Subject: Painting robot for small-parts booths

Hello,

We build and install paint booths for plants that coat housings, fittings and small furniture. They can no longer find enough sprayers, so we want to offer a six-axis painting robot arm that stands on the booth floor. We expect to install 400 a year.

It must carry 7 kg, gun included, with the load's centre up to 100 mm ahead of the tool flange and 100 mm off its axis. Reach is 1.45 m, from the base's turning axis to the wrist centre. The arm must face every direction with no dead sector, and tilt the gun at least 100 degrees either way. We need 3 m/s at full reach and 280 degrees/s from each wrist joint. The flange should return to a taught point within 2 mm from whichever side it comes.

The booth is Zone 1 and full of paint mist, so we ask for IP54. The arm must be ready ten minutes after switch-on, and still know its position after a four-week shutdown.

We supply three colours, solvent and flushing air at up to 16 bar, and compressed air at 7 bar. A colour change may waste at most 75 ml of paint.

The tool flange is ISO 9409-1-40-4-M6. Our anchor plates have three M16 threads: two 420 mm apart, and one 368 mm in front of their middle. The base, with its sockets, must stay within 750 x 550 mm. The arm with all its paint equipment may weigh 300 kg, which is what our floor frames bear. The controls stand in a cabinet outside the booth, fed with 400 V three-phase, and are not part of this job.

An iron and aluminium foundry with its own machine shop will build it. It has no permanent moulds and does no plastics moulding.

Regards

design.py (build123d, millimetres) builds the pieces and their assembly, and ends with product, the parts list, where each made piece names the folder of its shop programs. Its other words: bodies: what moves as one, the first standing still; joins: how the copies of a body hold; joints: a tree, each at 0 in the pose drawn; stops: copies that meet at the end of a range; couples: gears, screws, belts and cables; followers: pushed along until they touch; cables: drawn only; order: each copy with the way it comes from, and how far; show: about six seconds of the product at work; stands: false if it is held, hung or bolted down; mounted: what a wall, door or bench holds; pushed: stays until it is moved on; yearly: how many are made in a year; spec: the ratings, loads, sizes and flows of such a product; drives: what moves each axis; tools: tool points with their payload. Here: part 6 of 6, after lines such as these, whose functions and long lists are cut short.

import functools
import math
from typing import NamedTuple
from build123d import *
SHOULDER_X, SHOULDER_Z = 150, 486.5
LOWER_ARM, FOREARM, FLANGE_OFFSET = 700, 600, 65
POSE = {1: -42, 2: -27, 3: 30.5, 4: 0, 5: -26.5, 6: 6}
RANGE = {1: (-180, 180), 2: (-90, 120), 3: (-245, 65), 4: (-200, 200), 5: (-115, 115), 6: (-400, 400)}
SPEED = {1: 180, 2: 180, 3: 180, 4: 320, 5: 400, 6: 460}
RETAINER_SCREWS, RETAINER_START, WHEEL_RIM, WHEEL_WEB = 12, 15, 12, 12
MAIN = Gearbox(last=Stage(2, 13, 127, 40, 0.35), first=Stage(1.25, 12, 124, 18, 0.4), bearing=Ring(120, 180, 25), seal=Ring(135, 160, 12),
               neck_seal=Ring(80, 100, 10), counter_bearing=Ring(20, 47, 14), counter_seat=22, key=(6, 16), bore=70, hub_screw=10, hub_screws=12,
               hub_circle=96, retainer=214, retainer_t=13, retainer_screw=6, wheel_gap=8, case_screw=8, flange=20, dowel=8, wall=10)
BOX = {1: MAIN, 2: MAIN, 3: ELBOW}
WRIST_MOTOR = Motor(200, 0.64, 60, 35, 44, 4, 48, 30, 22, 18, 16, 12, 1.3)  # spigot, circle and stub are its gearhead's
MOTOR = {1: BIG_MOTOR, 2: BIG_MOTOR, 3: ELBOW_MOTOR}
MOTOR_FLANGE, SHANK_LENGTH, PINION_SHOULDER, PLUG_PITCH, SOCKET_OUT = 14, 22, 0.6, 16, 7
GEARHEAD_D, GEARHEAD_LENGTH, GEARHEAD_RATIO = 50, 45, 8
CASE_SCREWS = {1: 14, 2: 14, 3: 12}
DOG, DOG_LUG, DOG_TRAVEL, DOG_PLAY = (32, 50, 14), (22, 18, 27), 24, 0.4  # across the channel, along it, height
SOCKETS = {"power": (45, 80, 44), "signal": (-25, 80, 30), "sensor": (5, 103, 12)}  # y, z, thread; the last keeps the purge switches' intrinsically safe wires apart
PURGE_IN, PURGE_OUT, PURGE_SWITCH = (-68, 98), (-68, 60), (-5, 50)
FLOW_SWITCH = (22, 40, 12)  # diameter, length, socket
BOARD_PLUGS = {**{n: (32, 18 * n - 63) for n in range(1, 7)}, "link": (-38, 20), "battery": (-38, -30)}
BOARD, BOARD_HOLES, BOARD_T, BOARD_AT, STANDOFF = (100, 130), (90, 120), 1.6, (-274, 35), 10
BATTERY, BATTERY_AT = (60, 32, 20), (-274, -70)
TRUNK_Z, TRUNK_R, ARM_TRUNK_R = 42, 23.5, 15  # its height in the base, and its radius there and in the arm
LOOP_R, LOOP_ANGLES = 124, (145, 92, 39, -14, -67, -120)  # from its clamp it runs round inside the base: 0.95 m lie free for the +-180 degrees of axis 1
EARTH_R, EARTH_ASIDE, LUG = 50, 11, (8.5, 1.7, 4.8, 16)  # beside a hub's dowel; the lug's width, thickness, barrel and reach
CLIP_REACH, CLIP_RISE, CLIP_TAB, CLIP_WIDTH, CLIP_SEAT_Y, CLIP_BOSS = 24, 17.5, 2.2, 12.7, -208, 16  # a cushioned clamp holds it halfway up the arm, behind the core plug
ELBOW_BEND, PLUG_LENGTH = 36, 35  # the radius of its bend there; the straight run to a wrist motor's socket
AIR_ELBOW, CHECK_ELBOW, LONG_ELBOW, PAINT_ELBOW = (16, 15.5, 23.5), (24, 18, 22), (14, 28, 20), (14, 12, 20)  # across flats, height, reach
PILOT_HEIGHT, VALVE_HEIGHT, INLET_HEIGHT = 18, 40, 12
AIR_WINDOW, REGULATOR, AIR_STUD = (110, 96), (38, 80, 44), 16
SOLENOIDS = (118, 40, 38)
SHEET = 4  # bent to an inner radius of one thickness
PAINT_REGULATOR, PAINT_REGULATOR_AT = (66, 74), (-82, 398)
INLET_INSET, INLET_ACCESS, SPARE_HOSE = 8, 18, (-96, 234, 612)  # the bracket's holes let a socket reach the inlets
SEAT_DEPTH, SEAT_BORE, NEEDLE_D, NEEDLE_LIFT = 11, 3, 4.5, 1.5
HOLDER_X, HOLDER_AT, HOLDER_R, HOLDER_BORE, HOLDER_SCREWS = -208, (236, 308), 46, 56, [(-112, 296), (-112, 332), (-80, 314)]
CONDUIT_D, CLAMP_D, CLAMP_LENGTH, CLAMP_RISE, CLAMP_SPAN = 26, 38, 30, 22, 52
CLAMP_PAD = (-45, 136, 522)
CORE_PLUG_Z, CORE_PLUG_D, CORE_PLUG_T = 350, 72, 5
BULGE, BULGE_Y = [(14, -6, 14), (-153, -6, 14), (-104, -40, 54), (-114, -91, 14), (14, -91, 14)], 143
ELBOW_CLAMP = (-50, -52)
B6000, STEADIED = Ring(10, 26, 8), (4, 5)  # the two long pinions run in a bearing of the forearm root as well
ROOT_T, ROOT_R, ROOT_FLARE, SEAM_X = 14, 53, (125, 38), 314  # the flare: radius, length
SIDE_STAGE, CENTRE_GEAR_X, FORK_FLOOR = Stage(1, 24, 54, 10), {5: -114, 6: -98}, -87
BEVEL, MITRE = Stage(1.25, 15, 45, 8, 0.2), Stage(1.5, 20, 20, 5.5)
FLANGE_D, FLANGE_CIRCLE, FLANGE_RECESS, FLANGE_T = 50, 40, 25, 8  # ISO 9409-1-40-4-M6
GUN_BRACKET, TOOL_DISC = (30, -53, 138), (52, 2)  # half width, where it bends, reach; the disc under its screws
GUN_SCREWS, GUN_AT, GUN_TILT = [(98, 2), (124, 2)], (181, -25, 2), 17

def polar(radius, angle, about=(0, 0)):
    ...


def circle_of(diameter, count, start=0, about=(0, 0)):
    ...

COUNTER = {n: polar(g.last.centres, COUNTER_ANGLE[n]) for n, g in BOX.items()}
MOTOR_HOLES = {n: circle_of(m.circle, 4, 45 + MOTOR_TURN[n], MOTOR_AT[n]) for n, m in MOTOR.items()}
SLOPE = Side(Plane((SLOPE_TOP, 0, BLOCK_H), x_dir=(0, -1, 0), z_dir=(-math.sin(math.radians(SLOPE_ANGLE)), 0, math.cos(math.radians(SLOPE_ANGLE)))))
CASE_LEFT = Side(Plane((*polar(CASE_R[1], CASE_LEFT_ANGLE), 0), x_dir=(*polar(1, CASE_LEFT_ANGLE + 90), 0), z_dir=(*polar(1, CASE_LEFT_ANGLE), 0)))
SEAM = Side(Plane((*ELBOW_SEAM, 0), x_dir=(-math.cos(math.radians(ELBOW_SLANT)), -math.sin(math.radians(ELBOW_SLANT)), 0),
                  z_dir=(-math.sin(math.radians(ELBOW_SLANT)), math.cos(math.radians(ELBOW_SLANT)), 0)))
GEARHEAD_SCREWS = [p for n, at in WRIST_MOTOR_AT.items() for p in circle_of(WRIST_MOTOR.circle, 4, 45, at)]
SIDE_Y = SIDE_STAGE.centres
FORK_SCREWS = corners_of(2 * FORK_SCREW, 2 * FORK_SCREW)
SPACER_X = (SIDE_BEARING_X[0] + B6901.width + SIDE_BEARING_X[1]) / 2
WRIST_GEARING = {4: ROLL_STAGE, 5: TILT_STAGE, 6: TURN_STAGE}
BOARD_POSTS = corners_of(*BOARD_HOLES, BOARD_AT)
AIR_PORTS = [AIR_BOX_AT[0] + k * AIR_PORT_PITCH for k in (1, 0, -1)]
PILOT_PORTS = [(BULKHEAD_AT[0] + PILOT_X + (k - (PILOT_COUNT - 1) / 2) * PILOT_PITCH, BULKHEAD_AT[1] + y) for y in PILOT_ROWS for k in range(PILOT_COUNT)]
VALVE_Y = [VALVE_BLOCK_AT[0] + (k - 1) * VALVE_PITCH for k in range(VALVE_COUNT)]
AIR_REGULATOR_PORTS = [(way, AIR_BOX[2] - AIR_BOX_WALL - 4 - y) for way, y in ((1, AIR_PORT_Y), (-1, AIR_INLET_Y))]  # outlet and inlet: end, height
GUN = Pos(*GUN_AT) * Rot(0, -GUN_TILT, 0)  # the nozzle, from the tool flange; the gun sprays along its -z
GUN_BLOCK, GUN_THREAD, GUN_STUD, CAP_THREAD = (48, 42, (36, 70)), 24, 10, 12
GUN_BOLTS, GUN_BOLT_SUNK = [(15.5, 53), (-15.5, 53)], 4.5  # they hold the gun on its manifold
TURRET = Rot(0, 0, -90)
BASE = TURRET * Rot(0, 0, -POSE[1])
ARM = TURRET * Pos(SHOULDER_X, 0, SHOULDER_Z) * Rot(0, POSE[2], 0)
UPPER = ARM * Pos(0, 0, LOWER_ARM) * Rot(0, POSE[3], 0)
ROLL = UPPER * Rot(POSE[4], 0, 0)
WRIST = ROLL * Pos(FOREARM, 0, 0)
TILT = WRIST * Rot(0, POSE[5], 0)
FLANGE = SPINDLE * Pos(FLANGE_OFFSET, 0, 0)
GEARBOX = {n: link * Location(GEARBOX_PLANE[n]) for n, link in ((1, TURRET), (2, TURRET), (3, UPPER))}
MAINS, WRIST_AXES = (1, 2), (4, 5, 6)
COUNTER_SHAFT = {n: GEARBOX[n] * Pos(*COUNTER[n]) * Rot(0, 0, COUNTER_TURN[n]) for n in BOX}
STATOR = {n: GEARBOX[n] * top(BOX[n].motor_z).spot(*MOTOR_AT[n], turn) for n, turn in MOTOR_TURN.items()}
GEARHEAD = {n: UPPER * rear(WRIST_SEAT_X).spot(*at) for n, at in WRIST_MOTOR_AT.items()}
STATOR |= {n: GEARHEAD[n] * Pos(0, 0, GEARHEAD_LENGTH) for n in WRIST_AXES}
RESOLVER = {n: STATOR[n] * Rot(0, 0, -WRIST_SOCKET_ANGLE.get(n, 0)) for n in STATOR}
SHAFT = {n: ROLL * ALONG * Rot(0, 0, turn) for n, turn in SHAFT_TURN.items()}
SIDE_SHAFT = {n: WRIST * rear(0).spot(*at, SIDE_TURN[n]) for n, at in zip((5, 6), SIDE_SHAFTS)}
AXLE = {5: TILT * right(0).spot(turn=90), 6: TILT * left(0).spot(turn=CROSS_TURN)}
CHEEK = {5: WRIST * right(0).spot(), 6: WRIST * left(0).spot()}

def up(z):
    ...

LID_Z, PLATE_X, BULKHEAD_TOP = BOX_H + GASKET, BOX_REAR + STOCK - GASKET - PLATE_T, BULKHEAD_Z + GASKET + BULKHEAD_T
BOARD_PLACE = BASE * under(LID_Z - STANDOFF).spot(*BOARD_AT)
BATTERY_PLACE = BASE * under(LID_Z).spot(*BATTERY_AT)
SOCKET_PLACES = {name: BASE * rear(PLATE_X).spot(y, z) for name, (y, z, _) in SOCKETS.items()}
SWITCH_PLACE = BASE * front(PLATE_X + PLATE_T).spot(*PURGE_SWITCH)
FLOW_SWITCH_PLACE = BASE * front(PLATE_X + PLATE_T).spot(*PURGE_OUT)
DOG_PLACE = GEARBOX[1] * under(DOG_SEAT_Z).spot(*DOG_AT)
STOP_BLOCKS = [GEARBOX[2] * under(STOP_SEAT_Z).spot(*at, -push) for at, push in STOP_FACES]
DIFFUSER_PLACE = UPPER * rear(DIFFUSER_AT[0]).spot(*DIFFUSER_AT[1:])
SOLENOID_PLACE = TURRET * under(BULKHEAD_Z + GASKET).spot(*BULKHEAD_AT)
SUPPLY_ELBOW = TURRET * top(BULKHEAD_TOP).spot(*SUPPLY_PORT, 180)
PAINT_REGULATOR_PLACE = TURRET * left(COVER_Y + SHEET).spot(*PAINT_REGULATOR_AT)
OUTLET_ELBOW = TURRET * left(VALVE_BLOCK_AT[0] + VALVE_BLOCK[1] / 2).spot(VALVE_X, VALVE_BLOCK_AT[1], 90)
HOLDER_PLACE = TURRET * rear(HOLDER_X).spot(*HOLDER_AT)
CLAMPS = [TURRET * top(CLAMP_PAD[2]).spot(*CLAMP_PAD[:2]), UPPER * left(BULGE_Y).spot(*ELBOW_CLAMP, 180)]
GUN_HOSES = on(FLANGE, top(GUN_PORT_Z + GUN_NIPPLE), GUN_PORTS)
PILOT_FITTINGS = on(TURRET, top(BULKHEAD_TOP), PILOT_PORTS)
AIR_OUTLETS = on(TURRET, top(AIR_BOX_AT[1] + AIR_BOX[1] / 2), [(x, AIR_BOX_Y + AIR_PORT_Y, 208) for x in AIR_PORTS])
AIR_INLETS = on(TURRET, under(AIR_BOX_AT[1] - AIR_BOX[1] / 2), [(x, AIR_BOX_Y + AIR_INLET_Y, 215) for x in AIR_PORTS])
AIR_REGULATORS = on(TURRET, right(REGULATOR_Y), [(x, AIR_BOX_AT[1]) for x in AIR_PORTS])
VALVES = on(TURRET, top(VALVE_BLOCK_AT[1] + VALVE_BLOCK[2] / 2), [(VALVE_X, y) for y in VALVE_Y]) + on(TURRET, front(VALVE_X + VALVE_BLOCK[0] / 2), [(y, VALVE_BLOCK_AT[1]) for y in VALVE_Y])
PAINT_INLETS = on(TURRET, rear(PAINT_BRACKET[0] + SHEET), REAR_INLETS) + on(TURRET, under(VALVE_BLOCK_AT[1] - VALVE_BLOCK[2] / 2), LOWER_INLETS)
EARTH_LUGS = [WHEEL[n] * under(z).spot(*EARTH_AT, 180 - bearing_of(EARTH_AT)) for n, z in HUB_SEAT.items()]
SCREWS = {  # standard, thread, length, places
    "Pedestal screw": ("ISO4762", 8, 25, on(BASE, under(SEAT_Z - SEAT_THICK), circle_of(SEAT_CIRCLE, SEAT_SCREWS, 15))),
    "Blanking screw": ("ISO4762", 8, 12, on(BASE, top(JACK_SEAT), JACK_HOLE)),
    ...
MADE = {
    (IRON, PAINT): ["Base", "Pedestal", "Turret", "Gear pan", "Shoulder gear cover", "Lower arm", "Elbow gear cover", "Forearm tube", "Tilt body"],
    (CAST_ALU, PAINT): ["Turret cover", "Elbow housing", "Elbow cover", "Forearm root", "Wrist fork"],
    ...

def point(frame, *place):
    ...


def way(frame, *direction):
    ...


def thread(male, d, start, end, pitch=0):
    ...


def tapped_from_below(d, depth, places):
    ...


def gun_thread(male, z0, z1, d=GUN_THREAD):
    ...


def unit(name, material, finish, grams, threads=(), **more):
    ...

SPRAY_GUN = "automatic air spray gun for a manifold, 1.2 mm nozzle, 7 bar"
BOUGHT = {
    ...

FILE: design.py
    "Conduit holder": unit("conduit holder ring, size 70, polyamide", "plastic", "black plastic", 230, tapped_from_below(5, 14, circle_of(HOLDER_BORE + 18, 3))),
    "Conduit clamp": unit("conduit end clamp 26 mm with foot, polyamide", "plastic", "black plastic", 28),
    "Gun manifold": unit("spray gun manifold, paint feed and return, atomising, fan and trigger air, 7 bar", "aluminium", "black paint", 400, [thread(False, 5, (x, GUN_BRACKET[1] + SHEET, z), (x, GUN_BRACKET[1] + SHEET + 12, z)) for x, z in GUN_SCREWS]
                         + [thread(False, 4, *(point(GUN, -GUN_BLOCK[1] / 2 - depth, *at) for depth in (0, 12))) for at in GUN_BOLTS]),
    "Gun body": unit(SPRAY_GUN, "stainless steel", "stainless steel", 380, [gun_thread(False, z, z + GUN_STUD + 2) for z in (GUN_BLOCK[2][0], GUN_BLOCK[2][1] - GUN_STUD - 2)]),
    "Gun cylinder": unit(SPRAY_GUN, "aluminium", "black paint", 110, [gun_thread(True, GUN_BLOCK[2][1], GUN_BLOCK[2][1] - GUN_STUD)]),

    "Gun ring": unit(SPRAY_GUN, "aluminium", "black paint", 70, [gun_thread(True, GUN_BLOCK[2][0], GUN_BLOCK[2][0] + GUN_STUD), gun_thread(False, 12, 22, CAP_THREAD)]),
    "Air cap": unit(SPRAY_GUN, "aluminium", "aluminium", 16, [gun_thread(True, 12, 20, CAP_THREAD)]),
}
PIECES = {name: {"folder": name.lower().replace(" ", "_"), "material": material, "finish": finish} for (material, finish), names in MADE.items() for name in names} | BOUGHT


def one(*names, number=1):
    return [f"{name}-{number}" for name in names]


def each(name, count=0):
    return [f"{name}-{k + 1}" for k in range(count or len(SCREWS[name.replace("shim", "screw")][3]))]


def both(name, number=1):
    return one(f"{name} inner ring", f"{name} outer ring", number=number)


def geared(n, name, count=1):
    """The copies of a piece that belong to the gearbox of axis n."""
    return [f"{'Elbow' if n == 3 else 'Main'} {name}-{k + 1 + count * (n == 2)}" for k in range(count)]


def of_box(n, *names):
    return [geared(n, name)[0] for name in names]


def wheel_set(n):
    return [*of_box(n, "wheel", "seal track", "O-ring", "cable sleeve", "bearing inner ring", "hub dowel"), *geared(n, "hub screw", BOX[n].hub_screws - 1)]


def case_set(n):
    return [*of_box(n, "bearing outer ring", "retainer", "output seal", "neck seal", "stator", "motor O-ring", "brake", "resolver"), *PLUGS[n], *geared(n, "counter outer ring", 2), *geared(n, "case dowel", 2),
            *geared(n, "case screw", CASE_SCREWS[n]), *geared(n, "motor bush", 4), *geared(n, "motor screw", 4), *geared(n, "retainer screw", RETAINER_SCREWS)]


GEAR_COVER = {1: "Gear pan-1", 2: "Shoulder gear cover-1", 3: "Elbow gear cover-1"}
GEAR_CASE = {1: "Turret-1", 2: "Turret-1", 3: "Elbow housing-1"}
PLUGS = {1: ["Oil plug-1"], 2: ["Oil plug-2", "Oil plug-3"], 3: ["Oil plug-4"]}
TIED = {1: ["Long cable tie-1", "Turret harness bracket-1"], 2: ["Cable tie-1", "Arm harness bracket-1"], 3: ["Cable tie-2", "Elbow harness bracket-1"]}
WRIST_NAME = {4: "Roll", 5: "Tilt", 6: "Turn"}
GUN_PARTS = one("Gun body", "Gun cylinder", "Gun ring", "Air cap")
BODIES = {
    "base": one("Base"),
    "turret": [*one("Turret", "Gear pan", "Shoulder gear cover", "Turret gasket", "Turret cover", "Air gasket", "Air plate", "Air box", "Bulkhead gasket", "Bulkhead plate", "Solenoid bank", "Supply elbow",
                    "Paint bracket", "Valve block", "Outlet elbow", "Tube cap", "Paint regulator", "Conduit bracket", "Conduit holder", "Conduit clamp"), *case_set(1), *case_set(2), *each("Buffer", 2),
               *each("Stop block", 2), *each("Stop block screw"), *each("Dog buffer", 2), *each("Dog plate screw"), *one("Dog plate", "Dome outlet"),
               *each("Air regulator", len(AIR_REGULATORS)), *each("Air outlet", 2), *each("Air inlet", len(AIR_PORTS)), *each("Pilot fitting", len(PILOT_PORTS)), *each("Colour valve", len(VALVES)),
               *each("Paint inlet", len(PAINT_INLETS)), *each("Clamp screw")[:2], *TIED[1], *one("Filler plug", "Level plug"), *each("Drain plug", 3), *each("Turret cover shim"), *each("Air plate shim"), *each("Bulkhead shim"),
               *(copy for name in ("Turret cover", "Air plate", "Air box", "Air regulator", "Bulkhead", "Solenoid", "Bracket", "Paint regulator", "Valve block", "Holder") for copy in each(f"{name} screw"))],
    "lower arm": [*one("Lower arm", "Shoulder cap", "Elbow cap", "Core plug", "Harness bracket screw", "Harness clip", "Harness clip screw", "Cable guard"), *one("Earth lug", "Earth lug screw", number=2), *TIED[2], *wheel_set(2), *wheel_set(3)],
    "elbow": [*one("Elbow housing", "Elbow gear cover", "Elbow gasket", "Elbow cover", "Forearm root", "Tube seal", "Pilot outer ring", "Purge diffuser"), *case_set(3), "Conduit clamp-2", *each("Clamp screw")[2:],
              *TIED[3], *each("Elbow cover shim"), *each("Elbow cover screw"), *each("Gearhead screw"), *each("Root screw"), *each("Root dowel", 2), *each("Tube outer ring", 2),
              *each("Pinion outer ring", 2), *each("Wrist gear plug", 2), "Elbow buffer-1", *each("Wrist motor screw"), *each("Gearhead O-ring", 3), *each("Sealing ring", len(GEARHEAD_SCREWS)),
              *(copy for part in ("gearhead", "stator", "brake", "resolver") for copy in each(f"Wrist {part}", 3))],
    "forearm": [*one("Forearm tube", "Roll wheel", "Roll shim", "Wrist fork", "Right wrist cap", "Left wrist cap", "Cap ring"), "Pilot outer ring-2", *each("Side outer ring", 4), *each("Roll wheel screw"), *each("Fork screw"),
                *each("Wrist cap screw"), *each("Left cap screw"), *each("Fork grease plug"),
                *(copy for name in ("Tube inner ring", "Shaft outer ring", "Fork dowel", "Side spacer", "Side shaft lock", "Cheek outer ring", "Cap outer ring", "Face seal") for copy in each(name, 2))],
    "wrist": [*one("Tilt body", "Wrist axle", "Bevel wheel", "Bevel key", "Hub shim", "Cap shim", "Cheek inner ring", "Cap inner ring", "Mitre outer ring", "Outer spacer", "Nose cap", "Nose seal", "Nose O-ring", "Grease plug"),
              *each("Nose screw"), *each("Flange outer ring", 2)],
    "flange": [*one("Tool flange", "Inner spacer", "Mitre shim", "Mitre washer", "Mitre screw", "Tool pin", "Tool disc", "Gun bracket", "Gun manifold"), "Mitre gear-2", *each("Flange inner ring", 2), *each("Tool screw"),
               *each("Gun screw"), *each("Gun body screw"), *GUN_PARTS],
    **{f"counter shaft {n}": [*of_box(n, "counter shaft", "counter wheel", "counter key"), *geared(n, "counter inner ring", 2)] for n in BOX},
    **{f"rotor {n}": of_box(n, "rotor", "pinion") for n in BOX},
    **{f"pinion {n}": [f"{WRIST_NAME[n]} pinion-1", f"Wrist gearhead output-{n - 3}", *([f"Pinion inner ring-{n - 3}"] if n in STEADIED else [])] for n in WRIST_AXES},
    **{f"rotor {n}": [f"Wrist rotor-{n - 3}"] for n in WRIST_AXES},
    "shaft 5": [*one("Hollow shaft", "Tilt wheel", "Tilt centre gear"), *each("Hollow shaft key", 2), *each("Circlip", 2), *each("Shaft inner ring", 2)],
    "shaft 6": [*one("Inner shaft", "Shaft O-ring", "Turn wheel", "Turn centre gear"), *each("Inner shaft key", 2), *each("Pilot inner ring", 2)],
    **{f"side shaft {n}": [*one("Bevel pinion", "Pinion shim", "Side sleeve", "Side gear", "Side key", "Side washer", "Side gear screw", number=n - 4),
                           *each("Side inner ring", 4)[2 * n - 10:2 * n - 8]] for n in (5, 6)},
    "cross axle": [*one("Wrist axle", "Bevel wheel", "Bevel key", "Hub shim", "Cap shim", "Cheek inner ring", "Cap inner ring", number=2), *one("Mitre gear", "Mitre inner ring")],
    "stop dog": one("Stop dog"),
    **{f"needle {k}": [f"Valve needle-{k}"] for k in range(1, len(VALVES) + 1)},
}

PRESSED = [
    *(pair for n in BOX for pair in (
        of_box(n, "counter wheel", "counter shaft"), of_box(n, "pinion", "rotor"), of_box(n, "hub dowel", "wheel"), *((bush, GEAR_CASE[n]) for bush in geared(n, "motor bush", 4)),
        (*geared(n, "output seal"), GEAR_COVER[n]), (*geared(n, "neck seal"), GEAR_CASE[n]), *((dowel, GEAR_CASE[n]) for dowel in geared(n, "case dowel", 2)),
        *((ring, *geared(n, "counter shaft")) for ring in geared(n, "counter inner ring", 2)), *zip(geared(n, "counter outer ring", 2), (GEAR_COVER[n], GEAR_CASE[n])))),
    *(BODIES[f"pinion {n}"][:2] for n in WRIST_AXES),
    one("Square cap", "Base"), one("Stop pin", "Pedestal"),
    one("Wrist axle", "Tilt body"), ("Wrist axle-2", "Mitre gear-1"), ("Tool flange-1", "Mitre gear-2"), one("Mitre inner ring", "Mitre gear"),
    *(one(name, "Lower arm") for name in ("Shoulder cap", "Elbow cap", "Core plug")),
    one("Tube seal", "Forearm root"), one("Nose seal", "Nose cap"), one("Cap ring", "Left wrist cap"), one("Tool pin", "Tool flange"),
    one("Tilt wheel", "Hollow shaft"), one("Tilt centre gear", "Hollow shaft"), one("Turn wheel", "Inner shaft"), one("Turn centre gear", "Inner shaft"),
    *((copy, holder) for name, holder in (("Root dowel", "Elbow housing-1"), ("Fork dowel", "Forearm tube-1"), ("Pilot inner ring", "Inner shaft-1"),
                                      ("Tube outer ring", "Forearm root-1"), ("Tube inner ring", "Forearm tube-1"), ("Pinion outer ring", "Forearm root-1"),
                                      ("Flange inner ring", "Tool flange-1")) for copy in each(name, 2)),
    *(one(*pair, number=k) for k in (1, 2) for pair in (("Side gear", "Bevel pinion"), ("Cheek inner ring", "Wrist axle"), ("Cap inner ring", "Wrist axle"), ("Bevel wheel", "Wrist axle"))),
]


def hinge(name, parent, child, frame, axis=(0, 0, 1)):
    return {"name": name, "type": "hinge", "on": parent, "moves": child, "at": point(frame, 0, 0, 0), "axis": way(frame, *axis)}


def follower(name, parent, frame, axis=(0, 0, 1)):
    return hinge(name, parent, name, frame, axis)


def mesh(follows, drive, ratio, *between):
    return {"follows": follows, "drive": drive, "ratio": round(ratio, 5), "between": list(between)}


LINKS = ("base", "turret", "lower arm", "elbow", "forearm", "wrist", "flange")
AXIS_LINE = {1: (GEARBOX[1], (0, 0, 1)), 2: (GEARBOX[2], (0, 0, 1)), 3: (GEARBOX[3], (0, 0, 1)), 4: (UPPER * Pos(SEAM_X, 0, 0), (1, 0, 0)), 5: (WRIST, (0, 1, 0)), 6: (FLANGE, (1, 0, 0))}
CASE_BODY = {1: "turret", 2: "turret", 3: "elbow"}
# Each range is the axis's own. The controller narrows it where the gun would meet the turret or the floor, or where axes 4 and 6 together would wind its hose up
JOINTS = [
    *({**hinge(f"axis {n}", LINKS[n - 1], LINKS[n], *AXIS_LINE[n]), "range": [end - POSE[n] for end in RANGE[n]]} for n in RANGE),
    *(follower(f"counter shaft {n}", CASE_BODY[n], COUNTER_SHAFT[n] * up(BOX[n].first_z)) for n in BOX),
    *(follower(f"rotor {n}", CASE_BODY[n], STATOR[n]) for n in BOX),
    *(follower(f"{part} {n}", "elbow", frame[n], (0, 0, -1)) for n in WRIST_AXES for part, frame in (("pinion", GEARHEAD), ("rotor", STATOR))),
    *(follower(f"shaft {n}", "forearm", SHAFT[n] * up(SEAM_X)) for n in (5, 6)),
    *(follower(f"side shaft {n}", "forearm", SIDE_SHAFT[n] * up(-SPACER_X), (0, 0, -1)) for n in (5, 6)),
    follower("cross axle", "forearm", AXLE[6] * up(SIDE_Y)),
    {**follower("stop dog", "turret", DOG_PLACE, (0, 1, 0)), "type": "slide", "range": [-DOG_TRAVEL, DOG_TRAVEL]},
    *({**follower(f"needle {k}", "turret", place), "type": "slide", "range": [0, NEEDLE_LIFT], "holds_by": "load"} for k, place in enumerate(VALVES, 1)),
]
# Each speed is that of its axis alone; where the wrist's axes move together, the controller keeps their motors under 5000 rpm.
# The wrist is a differential: the cross axle turns by axis 5 as well as axis 6, and pinions 5 and 6 by axis 4 as well as their shafts.
COUPLES = [
    *(mesh(f"counter shaft {n}", f"axis {n}", g.last.ratio * (-1 if n == 2 else 1), *of_box(n, "counter shaft", "wheel")) for n, g in BOX.items()),
    *(mesh(f"rotor {n}", f"counter shaft {n}", -g.first.ratio, *of_box(n, "pinion", "counter wheel")) for n, g in BOX.items()),
    mesh("cross axle", "axis 6", -MITRE.ratio, *each("Mitre gear", 2)),
    mesh("side shaft 5", "axis 5", -BEVEL.ratio, *one("Bevel pinion", "Bevel wheel")),
    mesh("side shaft 6", "cross axle", BEVEL.ratio, *one("Bevel pinion", "Bevel wheel", number=2)),
    *(mesh(f"shaft {n}", f"side shaft {n}", -1 / SIDE_STAGE.ratio, f"{WRIST_NAME[n]} centre gear-1", f"Side gear-{n - 4}") for n in (5, 6)),
    *(mesh(f"pinion {n}", "axis 4" if n == 4 else f"shaft {n}", -stage.ratio, *one(f"{WRIST_NAME[n]} pinion", f"{WRIST_NAME[n]} wheel")) for n, stage in WRIST_GEARING.items()),
    *({**mesh(f"rotor {n}", f"pinion {n}", GEARHEAD_RATIO, *one("Wrist rotor", "Wrist gearhead output", number=n - 3)), "unit": True} for n in WRIST_AXES),
]

RATIO = {**{n: g.ratio for n, g in BOX.items()}, **{n: GEARHEAD_RATIO * s.ratio * (BEVEL.ratio / SIDE_STAGE.ratio if n > 4 else 1) for n, s in WRIST_GEARING.items()}}
EFFICIENCY = {1: 0.94, 2: 0.94, 3: 0.94, 4: 0.9, 5: 0.85, 6: 0.82}
OVERLOAD = {1: 2, 2: 2.6, 3: 2, 4: 1.5, 5: 1.25, 6: 1.1}  # each drive's current limit, as a share of the motor's rating: what gears and bearings bear
BEVEL_RATING = {5: 20, 6: 10}  # N m that the bevel and mitre teeth bear for good


def drive(n):
    rated = MOTOR.get(n, WRIST_MOTOR).torque * RATIO[n] * EFFICIENCY[n]
    return {"joint": f"axis {n}", "by": of_box(n, "stator", "rotor") if n in BOX else one("Wrist stator", "Wrist rotor", number=n - 3),
            "rated": BEVEL_RATING.get(n, int(rated)), "peak": int(rated * OVERLOAD[n]), "speed": SPEED[n], "brake": True, **({"with": f"axis {n - 1}"} if n > 4 else {})}


# ---- Order of assembly ----

def put(copies, frame, direction, travel=300):
    return {"put": list(copies), "from": way(frame, *direction), "travel": travel}


def lead(copies, frame, *moves):
    """Several straight moves, from the place outward."""
    return {"put": list(copies), "path": [[round(v, 2) for v in Vector(point(frame, *move)) - frame.position] for move in moves]}


def fasten(name, first=0, last=None, travel=300):
    return put(each(name)[first:last], SCREWS[name][3][first], UP, travel)


def seal(gasket, name):
    """A gasket is laid on its seat, and the shims into its holes."""
    return [put(copies, SCREWS[f"{name} screw"][3][0], UP) for copies in (each(f"{gasket} gasket", 2 if gasket == "Side" else 1), each(f"{name} shim"))]


def group(name, *steps):
    return {"group": name, "steps": list(steps)}


def start(*copies):
    return {"put": list(copies)}


UP, DOWN, AHEAD, BACK, LEFT, RIGHT = (0, 0, 1), (0, 0, -1), (1, 0, 0), (-1, 0, 0), (0, 1, 0), (0, -1, 0)


def gear_steps(n):
    """Wheel and counter shaft go into their cover in mesh, and the cover then closes the case. The roller bearings' rings are pressed on apart, and slide together."""
    box, inner, outer = GEARBOX[n], geared(n, "counter inner ring", 2), geared(n, "counter outer ring", 2)
    stops = {1: [put(each("Dog buffer", 2), box, DOWN), put(one("Stop dog"), box, DOWN), put(one("Dog plate"), box, DOWN), fasten("Dog plate screw")],
             2: [put(each("Stop block", 2), box, DOWN), fasten("Stop block screw"), *(put([f"Buffer-{k}"], place, BACK, 12) for k, place in enumerate(STOP_BLOCKS, 1))],
             3: [put(one("Elbow buffer"), box, DOWN)]}[n]
    return [
        group(f"counter shaft {n}", start(*geared(n, "counter shaft")), put(geared(n, "counter key"), COUNTER_SHAFT[n], AHEAD), put(geared(n, "counter wheel"), box, UP),
              put(inner[1:], box, UP), put(inner[:1], box, DOWN)),
        group(f"gears {n}", start(*geared(n, "wheel")), put(geared(n, "O-ring"), box, DOWN), put(geared(n, "hub dowel"), box, DOWN), put([f"@counter shaft {n}"], box, (*COUNTER[n], 0))),
        group(f"gear train {n}", start(GEAR_COVER[n]), put(geared(n, "output seal"), box, UP), put(of_box(n, "bearing inner ring", "bearing outer ring"), box, UP), put(outer[:1], box, UP),
              put(geared(n, "retainer"), box, UP), put(geared(n, "retainer screw", RETAINER_SCREWS), box, UP), put([f"@gears {n}"], box, UP), put(geared(n, "seal track"), box, DOWN),
              put(PLUGS[n], box, DOWN), *stops),
        put([*geared(n, "motor bush", 4), *outer[1:], *geared(n, "neck seal"), *geared(n, "case dowel", 2)], box, DOWN),
        put([f"@gear train {n}"], box, DOWN), put(geared(n, "case screw", CASE_SCREWS[n]), box, DOWN),
    ]


def motor_steps(n):
    """A motor goes in and is screwed on through the cover's opening, with its gearbox shut. Motor 1 stands under the turret's roof, and its screws take a short ratchet."""
    box, bolts = GEARBOX[n], geared(n, "motor screw", 4)
    built = group(f"motor {n}", start(*of_box(n, "stator", "rotor", "brake", "resolver")), put(geared(n, "pinion"), box, DOWN), put(geared(n, "motor O-ring"), box, DOWN))
    if n > 1:
        return [built, put([f"@motor {n}"], box, UP, 400), *([put(TIED[n][1:], box, UP, 400)] if n == 3 else []), put(bolts, box, UP, 400)]
    out = (0, 400, 0)
    return [built, lead(["@motor 1"], box, (0, 0, 24), (15, 0, 0), (0, 0, 24), (0, 30, 0), (45, 0, 0), out), lead(TIED[1][1:], box, (0, 0, 200), (80, 0, 0), out),
            *(lead([bolt], box, (0, 0, 30), (0, math.copysign(20, y), 0), (-38 - x, 0, 0), out) for bolt, (x, y) in zip(bolts, MOTOR_HOLES[1]))]


def gearhead_steps(n):
    """A gearhead is screwed on from the gear room, and stays there."""
    k, first = n - 3, 4 * n - 16
    return [group(f"gearhead {n}", start(*one("Wrist gearhead", "Wrist gearhead output", number=k)), put([f"{WRIST_NAME[n]} pinion-1", f"Gearhead O-ring-{k}"], UPPER, AHEAD)),
            lead([f"@gearhead {n}"], UPPER, (-75, 0, 0), (0, 300, 0)), put(each("Sealing ring", first + 4)[first:], UPPER, AHEAD), fasten("Gearhead screw", first, first + 4)]


def wrist_motor_steps(n):
    """The wrist's motors follow the forearm, so that no brake holds the pinions while they are turned into mesh. They are changed the same way, through the elbow cover.
    Their screws go in above and below them; the far two of motor 4 take a short ratchet."""
    parts = one(*(f"Wrist {part}" for part in ("stator", "rotor", "brake", "resolver")), number=n - 3)
    bolts = each("Wrist motor screw")[4 * n - 16:4 * n - 12]
    return [lead(parts, UPPER, (-11, 0, 0), (0, 300, 0)), *(lead(pair, UPPER, (-26, 0, 0), (0, 0, rise), (0, 300, 0)) for pair, rise in ((bolts[:2], -12), (bolts[2:], 12)))]


def side_shaft_steps(k):
    shaft = SIDE_SHAFT[k + 4]
    return [group(f"side shaft {k}", start(f"Bevel pinion-{k}"), put([f"Pinion shim-{k}"], shaft, UP), put(both("Side", 2 * k), shaft, UP), put(one("Side sleeve", "Side spacer", number=k), shaft, UP),
                  put(both("Side", 2 * k - 1), shaft, UP), put([f"Side key-{k}"], shaft, AHEAD), put([f"Side gear-{k}"], shaft, UP), put([f"Side washer-{k}"], shaft, UP), fasten("Side gear screw", k - 1, k)),
            put([f"@side shaft {k}"], shaft, UP), fasten("Side shaft lock", k - 1, k), lead([f"Face seal-{k}"], CHEEK[k + 4], (0, 0, -10), (120, 0, 0))]


def axle_steps(k):
    """The cross axle goes in first, before the spindle: a forked anvil, passed through the open nose, backs the whole face of its mitre gear, and a drift through the right cheek
    backs the anvil. For the other axle, shims back the tilt body against the left cheek. The shims are picked from the measured stack: the cap's for the mesh, the hub's for no end float."""
    axle = AXLE[k + 4]
    return [group(f"axle {k}", start(f"Wrist axle-{k}"), put([f"Bevel key-{k}"], axle, AHEAD), put([f"Bevel wheel-{k}"], axle, DOWN), put([f"Hub shim-{k}"], axle, DOWN), put(both("Cheek", k), axle, DOWN),
                  put([f"Cap shim-{k}"], axle, UP), put(both("Cap", k), axle, UP)),
            put([f"@axle {k}"], axle, UP), put([f"{('Right', 'Left')[k - 1]} wrist cap-1"], axle, UP), fasten(("Wrist cap screw", "Left cap screw")[k - 1])]


ORDER = [
    start("Base-1"),
    group("connector plate", start("Connector plate-1"), put(one("Sensor socket"), BASE, BACK), put(one("Sensor socket nut"), BASE, AHEAD),
          put(one("Power socket", "Signal socket", "Purge inlet", "Purge valve"), BASE, BACK), put(one("Power socket nut", "Signal socket nut", "Pressure switch", "Flow switch"), BASE, AHEAD)),
    *seal("Connector", "Connector"), put(["@connector plate"], BASE, BACK), fasten("Connector screw"),
    group("box lid", start("Box lid-1"), put(each("Standoff", len(BOARD_POSTS)), BASE, DOWN), put(one("Measurement board", "Battery"), BASE, DOWN), fasten("Board screw"), fasten("Battery screw")),
    *seal("Lid", "Lid"), put(["@box lid"], BASE, UP), fasten("Lid screw"),
    *seal("Side", "Side lid"), put(each("Side lid", 2), BASE * SLOPE.spot(), UP), fasten("Side lid screw"), fasten("Earth screw"), put(["Square cap-1"], BASE, UP),
    group("turret", start("Turret-1"), *gear_steps(1), *gear_steps(2), lead(geared(1, "cable sleeve"), TURRET, (0, 0, 48), (0, 400, 0)), put(geared(2, "cable sleeve"), TURRET, LEFT, 400),
          put(one("Filler plug"), TURRET, UP), put(one("Level plug"), TURRET, RIGHT), put(each("Drain plug", 2), TURRET * CASE_LEFT.spot(), UP), put(["Drain plug-3"], TURRET, DOWN), *motor_steps(1), *motor_steps(2),
          group("pedestal", start("Pedestal-1"), put(["Stop pin-1"], BASE, UP), fasten("Blanking screw"), put(["Earth lug-1"], BASE, DOWN), fasten("Earth lug screw", 0, 1)),
          put(["@pedestal"], BASE, DOWN), put(geared(1, "hub screw", MAIN.hub_screws - 1), BASE, DOWN)),
    put(["@turret"], BASE, UP), fasten("Pedestal screw"),
    put(["Lower arm-1"], ARM, RIGHT), put(geared(2, "hub screw", MAIN.hub_screws - 1), ARM, RIGHT),
    put(["Earth lug-2", *TIED[2][1:]], ARM, RIGHT), fasten("Earth lug screw", 1), fasten("Harness bracket screw"),
    group("upper arm", start("Elbow housing-1"), *(step for n in WRIST_AXES for step in gearhead_steps(n)), *gear_steps(3),
          put(geared(3, "cable sleeve"), UPPER, LEFT), put(each("Root dowel", 2), UPPER, AHEAD),
          put(each("Wrist gear plug", 2), UPPER, RIGHT),
          group("forearm", start("Forearm root-1"), *(put(both("Pinion", k), UPPER, BACK) for k in (1, 2)),
                put(both("Tube"), UPPER, BACK), put(both("Tube", 2), UPPER, AHEAD), put(["Tube seal-1"], UPPER, AHEAD), put(["Forearm tube-1"], UPPER, AHEAD),
                put(both("Shaft"), UPPER, BACK), put(["Roll shim-1"], UPPER, BACK), put(["Roll wheel-1"], UPPER, BACK), fasten("Roll wheel screw"), put(["Hollow shaft-1"], UPPER, AHEAD, 400), put(both("Shaft", 2), UPPER, AHEAD),
                put(["Circlip-1"], UPPER, BACK), put(["Circlip-2"], UPPER, AHEAD), put(each("Hollow shaft key", 2), SHAFT[5], AHEAD), put(["Tilt wheel-1"], UPPER, BACK), put(["Tilt centre gear-1"], UPPER, AHEAD),
                group("inner shaft", start("Inner shaft-1"), put(["Shaft O-ring-1"], UPPER, AHEAD)), put(["@inner shaft"], UPPER, AHEAD, 400),
                put(each("Inner shaft key", 2), SHAFT[6], AHEAD), put(["Turn wheel-1"], UPPER, BACK), put(["Turn centre gear-1"], UPPER, AHEAD),
                put(both("Pilot"), UPPER, BACK), put(both("Pilot", 2), UPPER, AHEAD), put(each("Fork dowel", 2), UPPER, AHEAD)),
          put(["@forearm"], UPPER, AHEAD), fasten("Root screw", travel=400), *(step for n in (4, 6, 5) for step in wrist_motor_steps(n)), *motor_steps(3)),
    put(["@upper arm"], ARM, LEFT), fasten("Elbow hub screw"), put(["Cable guard-1"], ARM, RIGHT),
    group("wrist", start("Wrist fork-1"), *side_shaft_steps(1), *side_shaft_steps(2),
          group("tilt body", start("Tilt body-1"), group("cross mitre", start("Mitre gear-1"), put(both("Mitre"), TILT, LEFT)), put(["@cross mitre"], TILT, LEFT), fasten("Grease plug")),
          put(["@tilt body"], TILT, AHEAD), *axle_steps(2), *axle_steps(1), put(["Cap ring-1"], WRIST, LEFT),
          group("spindle", start("Tool flange-1"), group("nose cap", start("Nose cap-1"), put(["Nose seal-1"], TILT, AHEAD)), put(["@nose cap"], TILT, BACK), put(both("Flange", 2), TILT, BACK),
                put(["Nose O-ring-1"], TILT, BACK), put(["Inner spacer-1"], TILT, BACK), put(["Outer spacer-1"], TILT, BACK), put(both("Flange"), TILT, BACK),
                put(["Mitre shim-1"], TILT, BACK), put(["Mitre gear-2"], TILT, BACK), put(["Mitre washer-1"], TILT, BACK), fasten("Mitre screw"), put(["Tool pin-1"], TILT, AHEAD)),
          put(["@spindle"], TILT, AHEAD), fasten("Nose screw"), fasten("Fork grease plug")),
    put(["@wrist"], WRIST, AHEAD), *(lead([screw], WRIST, (28, 0, 0), (0, y, z)) for screw, (y, z) in zip(each("Fork screw"), FORK_SCREWS)),
    # The harness is drawn in here, the gearboxes get their oil and the wrist's gear rooms their grease; the box lid comes off again for its plugs
    *({"put": pair[:1], "in_place": "tied"} for pair in TIED.values()),
    lead(["Harness clip-1"], ARM, (0, 5, 0), (17, 0, 0), (0, 80, 0)), fasten("Harness clip screw"), put(["Core plug-1"], ARM, LEFT), put(["Shoulder cap-1", "Elbow cap-1"], ARM, RIGHT),
    put(["Purge diffuser-1"], UPPER, LEFT), *seal("Elbow", "Elbow cover"), put(["Elbow cover-1"], UPPER * SEAM.spot(), UP), fasten("Elbow cover screw"), put(["Conduit clamp-2"], CLAMPS[1], UP), fasten("Clamp screw", 2),
    group("bottom plate", start("Bottom plate-1"), put(["Harness clamp-1"], BASE, UP), fasten("Harness clamp screw")), *seal("Bottom", "Bottom"), put(["@bottom plate"], BASE, DOWN), fasten("Bottom screw"),
    *seal("Turret", "Turret cover"), put(["Turret cover-1"], TURRET, LEFT), fasten("Turret cover screw"),
    group("air box", start("Air box-1"), put(each("Air regulator", len(AIR_REGULATORS)), TURRET, RIGHT), fasten("Air regulator screw"), put(["Air plate-1"], TURRET, RIGHT), fasten("Air box screw"),
          put([*each("Air outlet", 2), "Dome outlet-1"], TURRET, UP), put(each("Air inlet", len(AIR_PORTS)), TURRET, DOWN)),
    *seal("Air", "Air plate"), put(["@air box"], TURRET, LEFT), fasten("Air plate screw"),
    group("bulkhead", start("Bulkhead plate-1"), put(["Solenoid bank-1"], TURRET, DOWN), fasten("Solenoid screw"), put([*each("Pilot fitting", len(PILOT_PORTS)), "Supply elbow-1"], TURRET, UP)),
    *seal("Bulkhead", "Bulkhead"), put(["@bulkhead"], TURRET, UP), fasten("Bulkhead screw"), put(["Conduit clamp-1"], TURRET, UP), fasten("Clamp screw", 0, 2),
    group("paint bracket", start("Paint bracket-1"), put(["Paint regulator-1"], TURRET, LEFT), fasten("Paint regulator screw")), put(["@paint bracket"], TURRET, LEFT),
    group("conduit bracket", start("Conduit bracket-1"), put(["Conduit holder-1"], TURRET, BACK), fasten("Holder screw")), put(["@conduit bracket"], TURRET, LEFT), fasten("Bracket screw"),
    group("colour changer", start("Valve block-1"), *(put(one("Colour valve", "Valve needle", number=k), place, UP) for k, place in enumerate(VALVES, 1)), put(["Outlet elbow-1"], TURRET, LEFT),
          put(each("Paint inlet", 6)[3:], TURRET, DOWN)),
    put(["@colour changer"], TURRET, UP), fasten("Valve block screw"), put(each("Paint inlet", 6)[:3], TURRET, BACK), put(["Tube cap-1"], TURRET, UP),
    put(["Gun bracket-1"], FLANGE, AHEAD), put(["Tool disc-1"], FLANGE, AHEAD), fasten("Tool screw"), put(["Gun manifold-1"], FLANGE, LEFT), fasten("Gun screw"),
    put(GUN_PARTS, FLANGE * GUN, AHEAD), fasten("Gun body screw"),
]

# ---- Cables and hoses ----
# The controller stands in a cabinet of its own, with the six drives, the brake outputs, the purge control and the two-channel stop chain;
# an emergency stop or an open booth door cuts the drives there and lets the brakes close. No rail is switched on until the flow switch has proved ten
# volumes of purge air, and a loss of pressure cuts them all; only the two switches and the battery's circuit, which are intrinsically safe, stay live.
# Every rail is fused there, and the drives trip on overload.
# Power socket:  400 V three-phase from drives 1 and 2 (5 A, 13 A peak), 3 (2 A, 4 A peak) and 4 to 6 (0.6 A, 0.9 A peak), each with its 24 V 0.5 A brake
#                output and its earth, in one power cable to each motor's large plug. The motors' flanges earth turret and elbow;
#                pedestal and lower arm have earth wires of their own, and the site's bonding lead goes under an earth screw on the base.
# Signal socket: 24 V 0.3 A and RS-485 to the measurement board; 24 V 0.8 A and the field bus to the solenoid bank and the three air regulators.
# Sensor socket: the contacts of the pressure switch and the flow switch to the purge control, through a cable of their own and its barriers.
# Measurement board: 3.3 V for its logic, 10 kHz excitation and two return pairs, filtered, clamped and read differentially, in one screened cable to each
#                resolver's small plug. With the 24 V off, the 7.2 V battery keeps the turn counts:
#                the board sleeps, and excites the resolvers for a moment 20 times a second, 0.15 mA in all, which the pack gives for two years.
# Purge air is led to the far end, the elbow, and flows back through arm, turret and base to the flow switch and the purge valve.
# Paint, solvent or air passes a colour valve, the gallery and the paint regulator to the gun. Two air regulators give atomising and fan air; the third loads and vents the paint regulator's dome.
# At a change of colour, the gun's return hose leads paint and solvent back to the booth's dump valve.
# Of the solenoid bank's outlets, six lift the colour valves, one the gun's needle, and one goes to the booth's dump valve; the fittings of the spare ones shut themselves.
# The supply hoses end at the conduit holder, where the site's conduit takes them on

FRAME = dict(zip(LINKS, (BASE, TURRET, ARM, UPPER, ROLL, TILT, FLANGE)))


def via(body, place, direction, frame=None):
    frame = FRAME[body] if frame is None else frame
    return [body, point(frame, *place), way(frame, *direction)]


def cable(d, finish, *through):
    return {"d": d, "finish": finish, "through": list(through)}

def bundled(stations, radius, angle):
    """One strand's places in a bundle, whose stations are (body, place, direction, across)."""
    u, v = polar(radius, angle)
    return [via(body, Vector(place) + Vector(across) * u + Vector(direction).normalized().cross(Vector(across)) * v, direction) for body, place, direction, across in stations]


def in_base(place, heading, climb=0):
    return "base", place, (*polar(1, heading), climb), (*polar(1, heading + 90), 0)


BASE_LOOP = [in_base((-200, 0, TRUNK_Z), 0), in_base((-150, 14, TRUNK_Z - 5), 35), *(in_base((*polar(LOOP_R, angle), TRUNK_Z), angle - 90) for angle in LOOP_ANGLES),
             in_base((-92, -48, TRUNK_Z + 4), 85, 0.15), in_base((-48, 0, 66), 10, 0.45)]
RISER = [*BASE_LOOP, ("base", (0, 0, 124), UP, LEFT), ("turret", (0, 0, 285), UP, LEFT)]
TRUNK = [
    *RISER,
    ("turret", (50, 62, 450), (1, 0.3, 1), (-0.2, 0.96, -0.09)), ("turret", (SHOULDER_X, -5, SHOULDER_Z), RIGHT, AHEAD),
    ("lower arm", (0, -162, 0), RIGHT, AHEAD), ("lower arm", (0, -204, 44), UP, AHEAD), ("lower arm", (-CLIP_REACH, CLIP_SEAT_Y + CLIP_RISE, CORE_PLUG_Z), UP, AHEAD),
    ("lower arm", (0, -195, LOWER_ARM - ELBOW_BEND), UP, AHEAD), ("lower arm", (0, ELBOW_BEND - 195, LOWER_ARM), LEFT, AHEAD), ("elbow", (0, -45, 0), LEFT, AHEAD)]
POWER_D = {1: 9, 2: 9, 3: 7, 4: 6, 5: 6, 6: 6}
POWER_SLOT = {1: (17, 180), 2: (17, 0), 3: (9, 180), 4: (9, 270), 5: (9, 0), 6: (9, 90)}
RESOLVER_SLOT = {1: (16, 210), 2: (16, 30), 3: (9, 225), 4: (9, 315), 5: (9, 45), 6: (9, 135)}
BRANCH = {1: [via("turret", (-4, 0, 395), UP)], 2: [via("turret", (18, 50, 385), (0.3, 1, 0.2)), via("turret", (85, 135, 345), (1, 0.5, -0.5))], 3: [via("elbow", (-48, 45, 32), (-0.2, 1, 0.1))],
          4: [via("elbow", (-13, 54, -12), (0, 1, -0.2)), via("elbow", (-13, 104, -62), DOWN)], 5: [via("elbow", (2, -20, 46), UP)], 6: [via("elbow", (3, 54, -10), LEFT), via("elbow", (3, 96, -6), LEFT)]}


def motor_cable(n, d, slot, side, *lead_in):
    m = MOTOR.get(n, WRIST_MOTOR)
    runs = (0,) if n in BOX else (PLUG_LENGTH, 0)
    plug = [via(CASE_BODY.get(n, "elbow"), (m.frame * 0.38 + SOCKET_OUT + run, side * PLUG_PITCH / 2, m.stator + m.brake + m.resolver / 2 - 1), BACK, RESOLVER[n]) for run in runs]
    apart = 4 * side * Vector(LEFT if n in BOX else way(UPPER, *AHEAD))
    branch = [[body, list(Vector(place) + apart), direction] for body, place, direction in BRANCH[n]]
    return cable(d, "black rubber" if side > 0 else "grey plastic", *lead_in, *bundled(RISER if n in MAINS else TRUNK, *slot), *branch, *plug)


def from_socket(name, k):
    return via("base", (*polar(SOCKETS[name][2] * 0.28, 60 * k), -16), DOWN, SOCKET_PLACES[name])


def at_board(name, direction):
    return via("base", (*BOARD_PLUGS[name], BOARD_T + 7), direction, BOARD_PLACE)


def at_lug(k):
    return via(("base", "lower arm")[k], (LUG[3], 0, LUG[2] / 2 + 0.2), BACK, EARTH_LUGS[k])


INSIDE = [
    cable(4, "green plastic", via("base", (0, 3, -16), DOWN, SOCKET_PLACES["power"]), *bundled(BASE_LOOP, 18, 60), via("base", (-10, 14, 102), (0.4, 0.3, 1)), at_lug(0)),
    cable(4, "green plastic", via("base", (0, -3, -16), DOWN, SOCKET_PLACES["power"]), *bundled(RISER, 15, 110), *bundled(TRUNK[len(RISER):len(RISER) + 3], 12.5, 203), at_lug(1)),
    *(cable(d, "blue plastic", via("turret", (0, 0, -AIR_STUD), DOWN, fitting), via("turret", (0, way * (REGULATOR[1] / 2 - 6), z), (0, -way, 0), regulator))
      for (way, z), d, fittings in zip(AIR_REGULATOR_PORTS, (6, 8), (AIR_OUTLETS, AIR_INLETS)) for fitting, regulator in zip(fittings, AIR_REGULATORS)),
    *(motor_cable(n, POWER_D[n], POWER_SLOT[n], 1, from_socket("power", n)) for n in RANGE),
    *(motor_cable(n, 5, RESOLVER_SLOT[n], -1, at_board(n, UP)) for n in RANGE),
    cable(5, "grey plastic", from_socket("signal", 0), at_board("link", DOWN)),
    cable(3, "black rubber", via("base", (0, -BATTERY[1] / 2, BATTERY[2] / 2), RIGHT, BATTERY_PLACE), via("base", (-296, 0, 108), LEFT), at_board("battery", DOWN)),
    *(cable(2, colour, via("base", (2, 2 * side, -16), DOWN, SOCKET_PLACES["sensor"]), via("base", (-290, 3 * side - 14, 62), DOWN), via("base", (3 * side, 0, 30), DOWN, SWITCH_PLACE))
      for side, colour in ((1, "red plastic"), (-1, "black rubber"))),
    *(cable(2, colour, via("base", (-2, 2 * side, -16), DOWN, SOCKET_PLACES["sensor"]), via("base", (-280, 3 * side - 46, 68), RIGHT), via("base", (7.5 * side, 0, FLOW_SWITCH[1]), DOWN, FLOW_SWITCH_PLACE))
      for side, colour in ((1, "red plastic"), (-1, "black rubber"))),
    cable(6, "grey plastic", from_socket("signal", 2), *bundled(RISER, 16, 150), via("turret", (58, 102, 440), (0.8, 0.4, 1)), via("turret", (20 - SOLENOIDS[0] / 2, 0, SOLENOIDS[2]), DOWN, SOLENOID_PLACE)),
    *(cable(4, "grey plastic", from_socket("signal", 3 + k), *bundled(RISER, 16 + 4 * (k == 1), 330 - 14 * k), via("turret", (70, 90, 420), (1, 1, 0.1)), via("turret", (0, 0, REGULATOR[2]), DOWN, place))
      for k, place in enumerate(AIR_REGULATORS)),
    cable(8, "blue plastic", via("base", (PLATE_X + 16, *PURGE_IN), AHEAD), *bundled(TRUNK, 0, 0), via("elbow", (-24, 0, 24), (-1, 1, 1)), via("elbow", (0, 0, 4), UP, DIFFUSER_PLACE)),
]

HOSE_LOOP = [("turret", (CLAMP_PAD[0] + CLAMP_LENGTH / 2, CLAMP_PAD[1], CLAMP_PAD[2] + CLAMP_RISE), BACK), ("turret", (-135, 138, 540), (-1, 0.08, -0.15)), ("lower arm", (-608, 96, 303), (-1, -0.04, 0.55)),
             ("lower arm", (-734, 78, 627), (0.44, 0, 1)), ("lower arm", (-310, 142, 755), (1, 0.24, -0.13))]
ELBOW_END = (ELBOW_CLAMP[0], BULGE_Y + CLAMP_RISE, ELBOW_CLAMP[1])
# Only the elbow's conduit clamp and the gun's fittings hold the gun's hose bundle. It passes free under the forearm,
# with a loose bow on each side, which axis 4 or axis 6 takes up as it winds the bundle on.
GUN_BOWS = [((270, 202, -45), (1, -0.75, -0.25)), ((314, 118, -62), (0.05, -1, -0.15)), ((270, -108, -42), (0.1, -1, 0.65)), ((302, -158, 12), (0.9, -0.45, 1))]
GUN_LEAD = [via("elbow", (ELBOW_END[0] + CLAMP_LENGTH / 2, *ELBOW_END[1:]), AHEAD), *(via("elbow", *station) for station in GUN_BOWS),
            via("flange", (48, -16, 106), (1, 0.1, 0.05)), via("flange", (78, -15, 110), (1, 0, 0.25))]
HOLDER_EXIT = [via("turret", (*place, -4), UP, HOLDER_PLACE) for place in (*circle_of(34, 4, 45), *circle_of(16, 6))]
CONDUIT_MOUTH = [via("turret", (CLAMP_LENGTH / 2, u, CLAMP_RISE + v), BACK, CLAMPS[0]) for u, v in circle_of(14, 5)]


def from_elbow(place, size):
    return via("turret", (size[2], 0, size[1]), AHEAD, place)


def from_pilot(k):
    return via("turret", (0, 0, PILOT_HEIGHT), UP, PILOT_FITTINGS[k])


def regulator_port(side, direction):
    return via("turret", (0, side * (PAINT_REGULATOR[0] / 2 + 10), 58), direction, PAINT_REGULATOR_PLACE)


OUTSIDE = [
    cable(CONDUIT_D, "black rubber", *(via(*station) for station in HOSE_LOOP), via("elbow", (ELBOW_END[0] + CLAMP_LENGTH / 2, *ELBOW_END[1:]), AHEAD)),
    cable(16, "#b9d3f2 plastic", *GUN_LEAD),
    *(cable(4 if k == 3 else 6, "blue plastic" if k % 4 else "white plastic", GUN_LEAD[-1], via("flange", (0, 0, 0), DOWN, place)) for k, place in enumerate(GUN_HOSES)),
    *(cable(4, "blue plastic", from_pilot(12 - k), via("turret", (70, 138 + 2 * k, 606), (-1, 0.2, -0.1)), via("turret", (-10 - 4 * k, 180 + 9 * k, 590 - 5 * k), (-1, 0.7, -0.35)), via("turret", (0, 0, VALVE_HEIGHT), DOWN, place))
      for k, place in enumerate(VALVES[:3])),
    *(cable(4, "blue plastic", from_pilot(5 - k), via("turret", (70, 128 + 2 * k, 610), (-1, 0.2, -0.1)), via("turret", (-8, 200 + 16 * k, 540), (-0.3, 0.5, -1)), via("turret", (0, 0, VALVE_HEIGHT), DOWN, place))
      for k, place in enumerate(VALVES[3:])),
    cable(4, "blue plastic", from_pilot(7), via("turret", (40, 132, 585), (-1, 0.1, -0.5)), CONDUIT_MOUTH[0]),
    cable(4, "blue plastic", from_pilot(13), via("turret", (70, 146, 603), (-1, 0.3, -0.1)), via("turret", (-70, 312, 490), (-0.7, 0.3, -1)), via("turret", (-140, 285, 345), (-0.5, -0.6, -1)), HOLDER_EXIT[4]),
    cable(8, "blue plastic", from_elbow(SUPPLY_ELBOW, LONG_ELBOW), via("turret", (100, 150, 584), (-1, 0.7, -0.1)), via("turret", (-90, 312, 500), (-0.7, 0.25, -1)), via("turret", (-150, 280, 350), (-0.5, -0.6, -1)), HOLDER_EXIT[0]),
    cable(6, "blue plastic", from_elbow(AIR_OUTLETS[2], CHECK_ELBOW), via("turret", (10, 282, 462), (-0.7, 0.5, -0.6)), via("turret", (-52, 312, 412), (-1, 0, -0.5)),
          via("turret", (0, 0, PAINT_REGULATOR[1] + 3), DOWN, PAINT_REGULATOR_PLACE)),
    *(cable(6, "blue plastic", from_elbow(place, CHECK_ELBOW), via("turret", (CHECK_ELBOW[2] + 28, 0, CHECK_ELBOW[1] + 30), UP, place), via("turret", (12, 165 + 3 * k, 556), (-1, -0.7, -0.1)), CONDUIT_MOUTH[k + 1])
      for k, place in enumerate(AIR_OUTLETS[:2])),
    *(cable(8, "blue plastic", from_elbow(place, AIR_ELBOW), via("turret", (10, 282 - 9 * k, 302 + 5 * k), (-1, -0.05, 0)), HOLDER_EXIT[k + 1]) for k, place in enumerate(AIR_INLETS)),
    cable(8, "white plastic", from_elbow(OUTLET_ELBOW, PAINT_ELBOW), via("turret", (-107, 303, 358), DOWN), via("turret", (-94, 277, 325), (1, -2, 0)), regulator_port(1, RIGHT)),
    cable(6, "white plastic", regulator_port(-1, RIGHT), via("turret", (-58, 251, 459), (1, 0, 0.1)), via("turret", (12, 212, 510), (0.2, -0.7, 1)), via("turret", (10, 160, 545), (-0.5, -1, 0.1)), CONDUIT_MOUTH[4]),
    *(cable(6, "white plastic", via("turret", (0, 0, INLET_HEIGHT), UP, place), via("turret", (-150 - 18 * (k < 3), VALVE_Y[k % 3], 410), (-0.1 - 0.5 * (k > 2), 0, -1)), HOLDER_EXIT[k + 4])
      for k, place in enumerate(PAINT_INLETS) if k),
    cable(6, "white plastic", via("turret", (0, 0, -4), DOWN, HOLDER_PLACE), via("turret", (-170, 214, 380), (0, -0.2, 1)), via("turret", (-150, 186, 520), (0.6, -0.1, 1)),
          via("turret", (-20, 186, 556), AHEAD), via("turret", (14, 158, 548), RIGHT), CONDUIT_MOUTH[3]),
    # The first valve is spare: its hose stands up, capped.
    cable(6, "white plastic", via("turret", (0, 0, INLET_HEIGHT), UP, PAINT_INLETS[0]), via("turret", (-160, 223, 508), UP), via("turret", (*SPARE_HOSE[:2], SPARE_HOSE[2] - 14), UP),
          via("turret", (*SPARE_HOSE[:2], SPARE_HOSE[2] + 4), UP)),
]
CABLES = INSIDE + OUTSIDE

product = {
    "name": "Six-axis painting robot",
    "yearly": 400,
    "pieces": PIECES,
    "bodies": BODIES,
    "joins": [[*pair, "press"] for pair in PRESSED] + [[*of_box(n, "cable sleeve", "wheel"), "snap"] for n in BOX] + [[*pair, "tie"] for pair in TIED.values()]
             + [[*one("Cable guard", "Lower arm"), "snap"], [*one("Elbow buffer", "Elbow gear cover"), "glue"], *([copy, "Gear pan-1", "glue"] for copy in each("Dog buffer", 2))],
    "joints": JOINTS,
    "couples": COUPLES,
    "followers": [{"joint": "stop dog", "between": one("Stop dog", "Stop pin"), "pushed": True}],
    "stops": [{"joint": "stop dog", "at": way * DOG_TRAVEL, "between": ["Stop dog-1", f"Dog buffer-{k}"]} for k, way in enumerate((-1, 1), 1)],
    "drives": [drive(n) for n in RANGE],
    "tools": [{"on": "Tool flange-1", "at": point(FLANGE, 0, 0, 0), "payload_kg": 7}],
    "cables": CABLES,
    "order": ORDER,
    "show": [{"move": {"axis 1": 10, "axis 2": 45, "axis 3": -20, "axis 5": -30}, "seconds": 1.2},
             {"move": {"axis 1": 75, "axis 6": -30}, "seconds": 1.2}, {"move": {"axis 2": 55, "axis 3": -10, "axis 5": -50}, "seconds": 0.5},
             {"move": {"axis 1": 10, "axis 6": 30}, "seconds": 1.2}, {"move": {"axis 2": 20, "axis 3": -25, "axis 4": 60, "axis 5": 70}, "seconds": 1.2},
             {"move": {f"axis {n}": 0 for n in RANGE}, "seconds": 1.2}],
    "stands": False,
    "mounted": ["Base-1"],
    "spec": {"grams": 250000, "volts": 400, "watts": 800, "ip": 54, "mates": [["Tool flange-1", f"PCD {FLANGE_CIRCLE}"]],
             "loads": [{"on": "Tool flange-1", "newtons": 70, "way": [0, 0, -1], "at": point(FLANGE, 0, 0, 0)}, {"in": "Valve block-1", "bar": 16}],
             "flows": [{"of": "paint", "bar": 7, "in": point(PAINT_INLETS[k - 1], 0, 0, INLET_HEIGHT - 2), "out": point(OUTLET_ELBOW, PAINT_ELBOW[2] - 2, 0, PAINT_ELBOW[1]),
                        "open": {f"needle {k}": NEEDLE_LIFT}, "shut": {f"needle {k}": 0}, "bore": 2} for k in (2, 5)]},
}
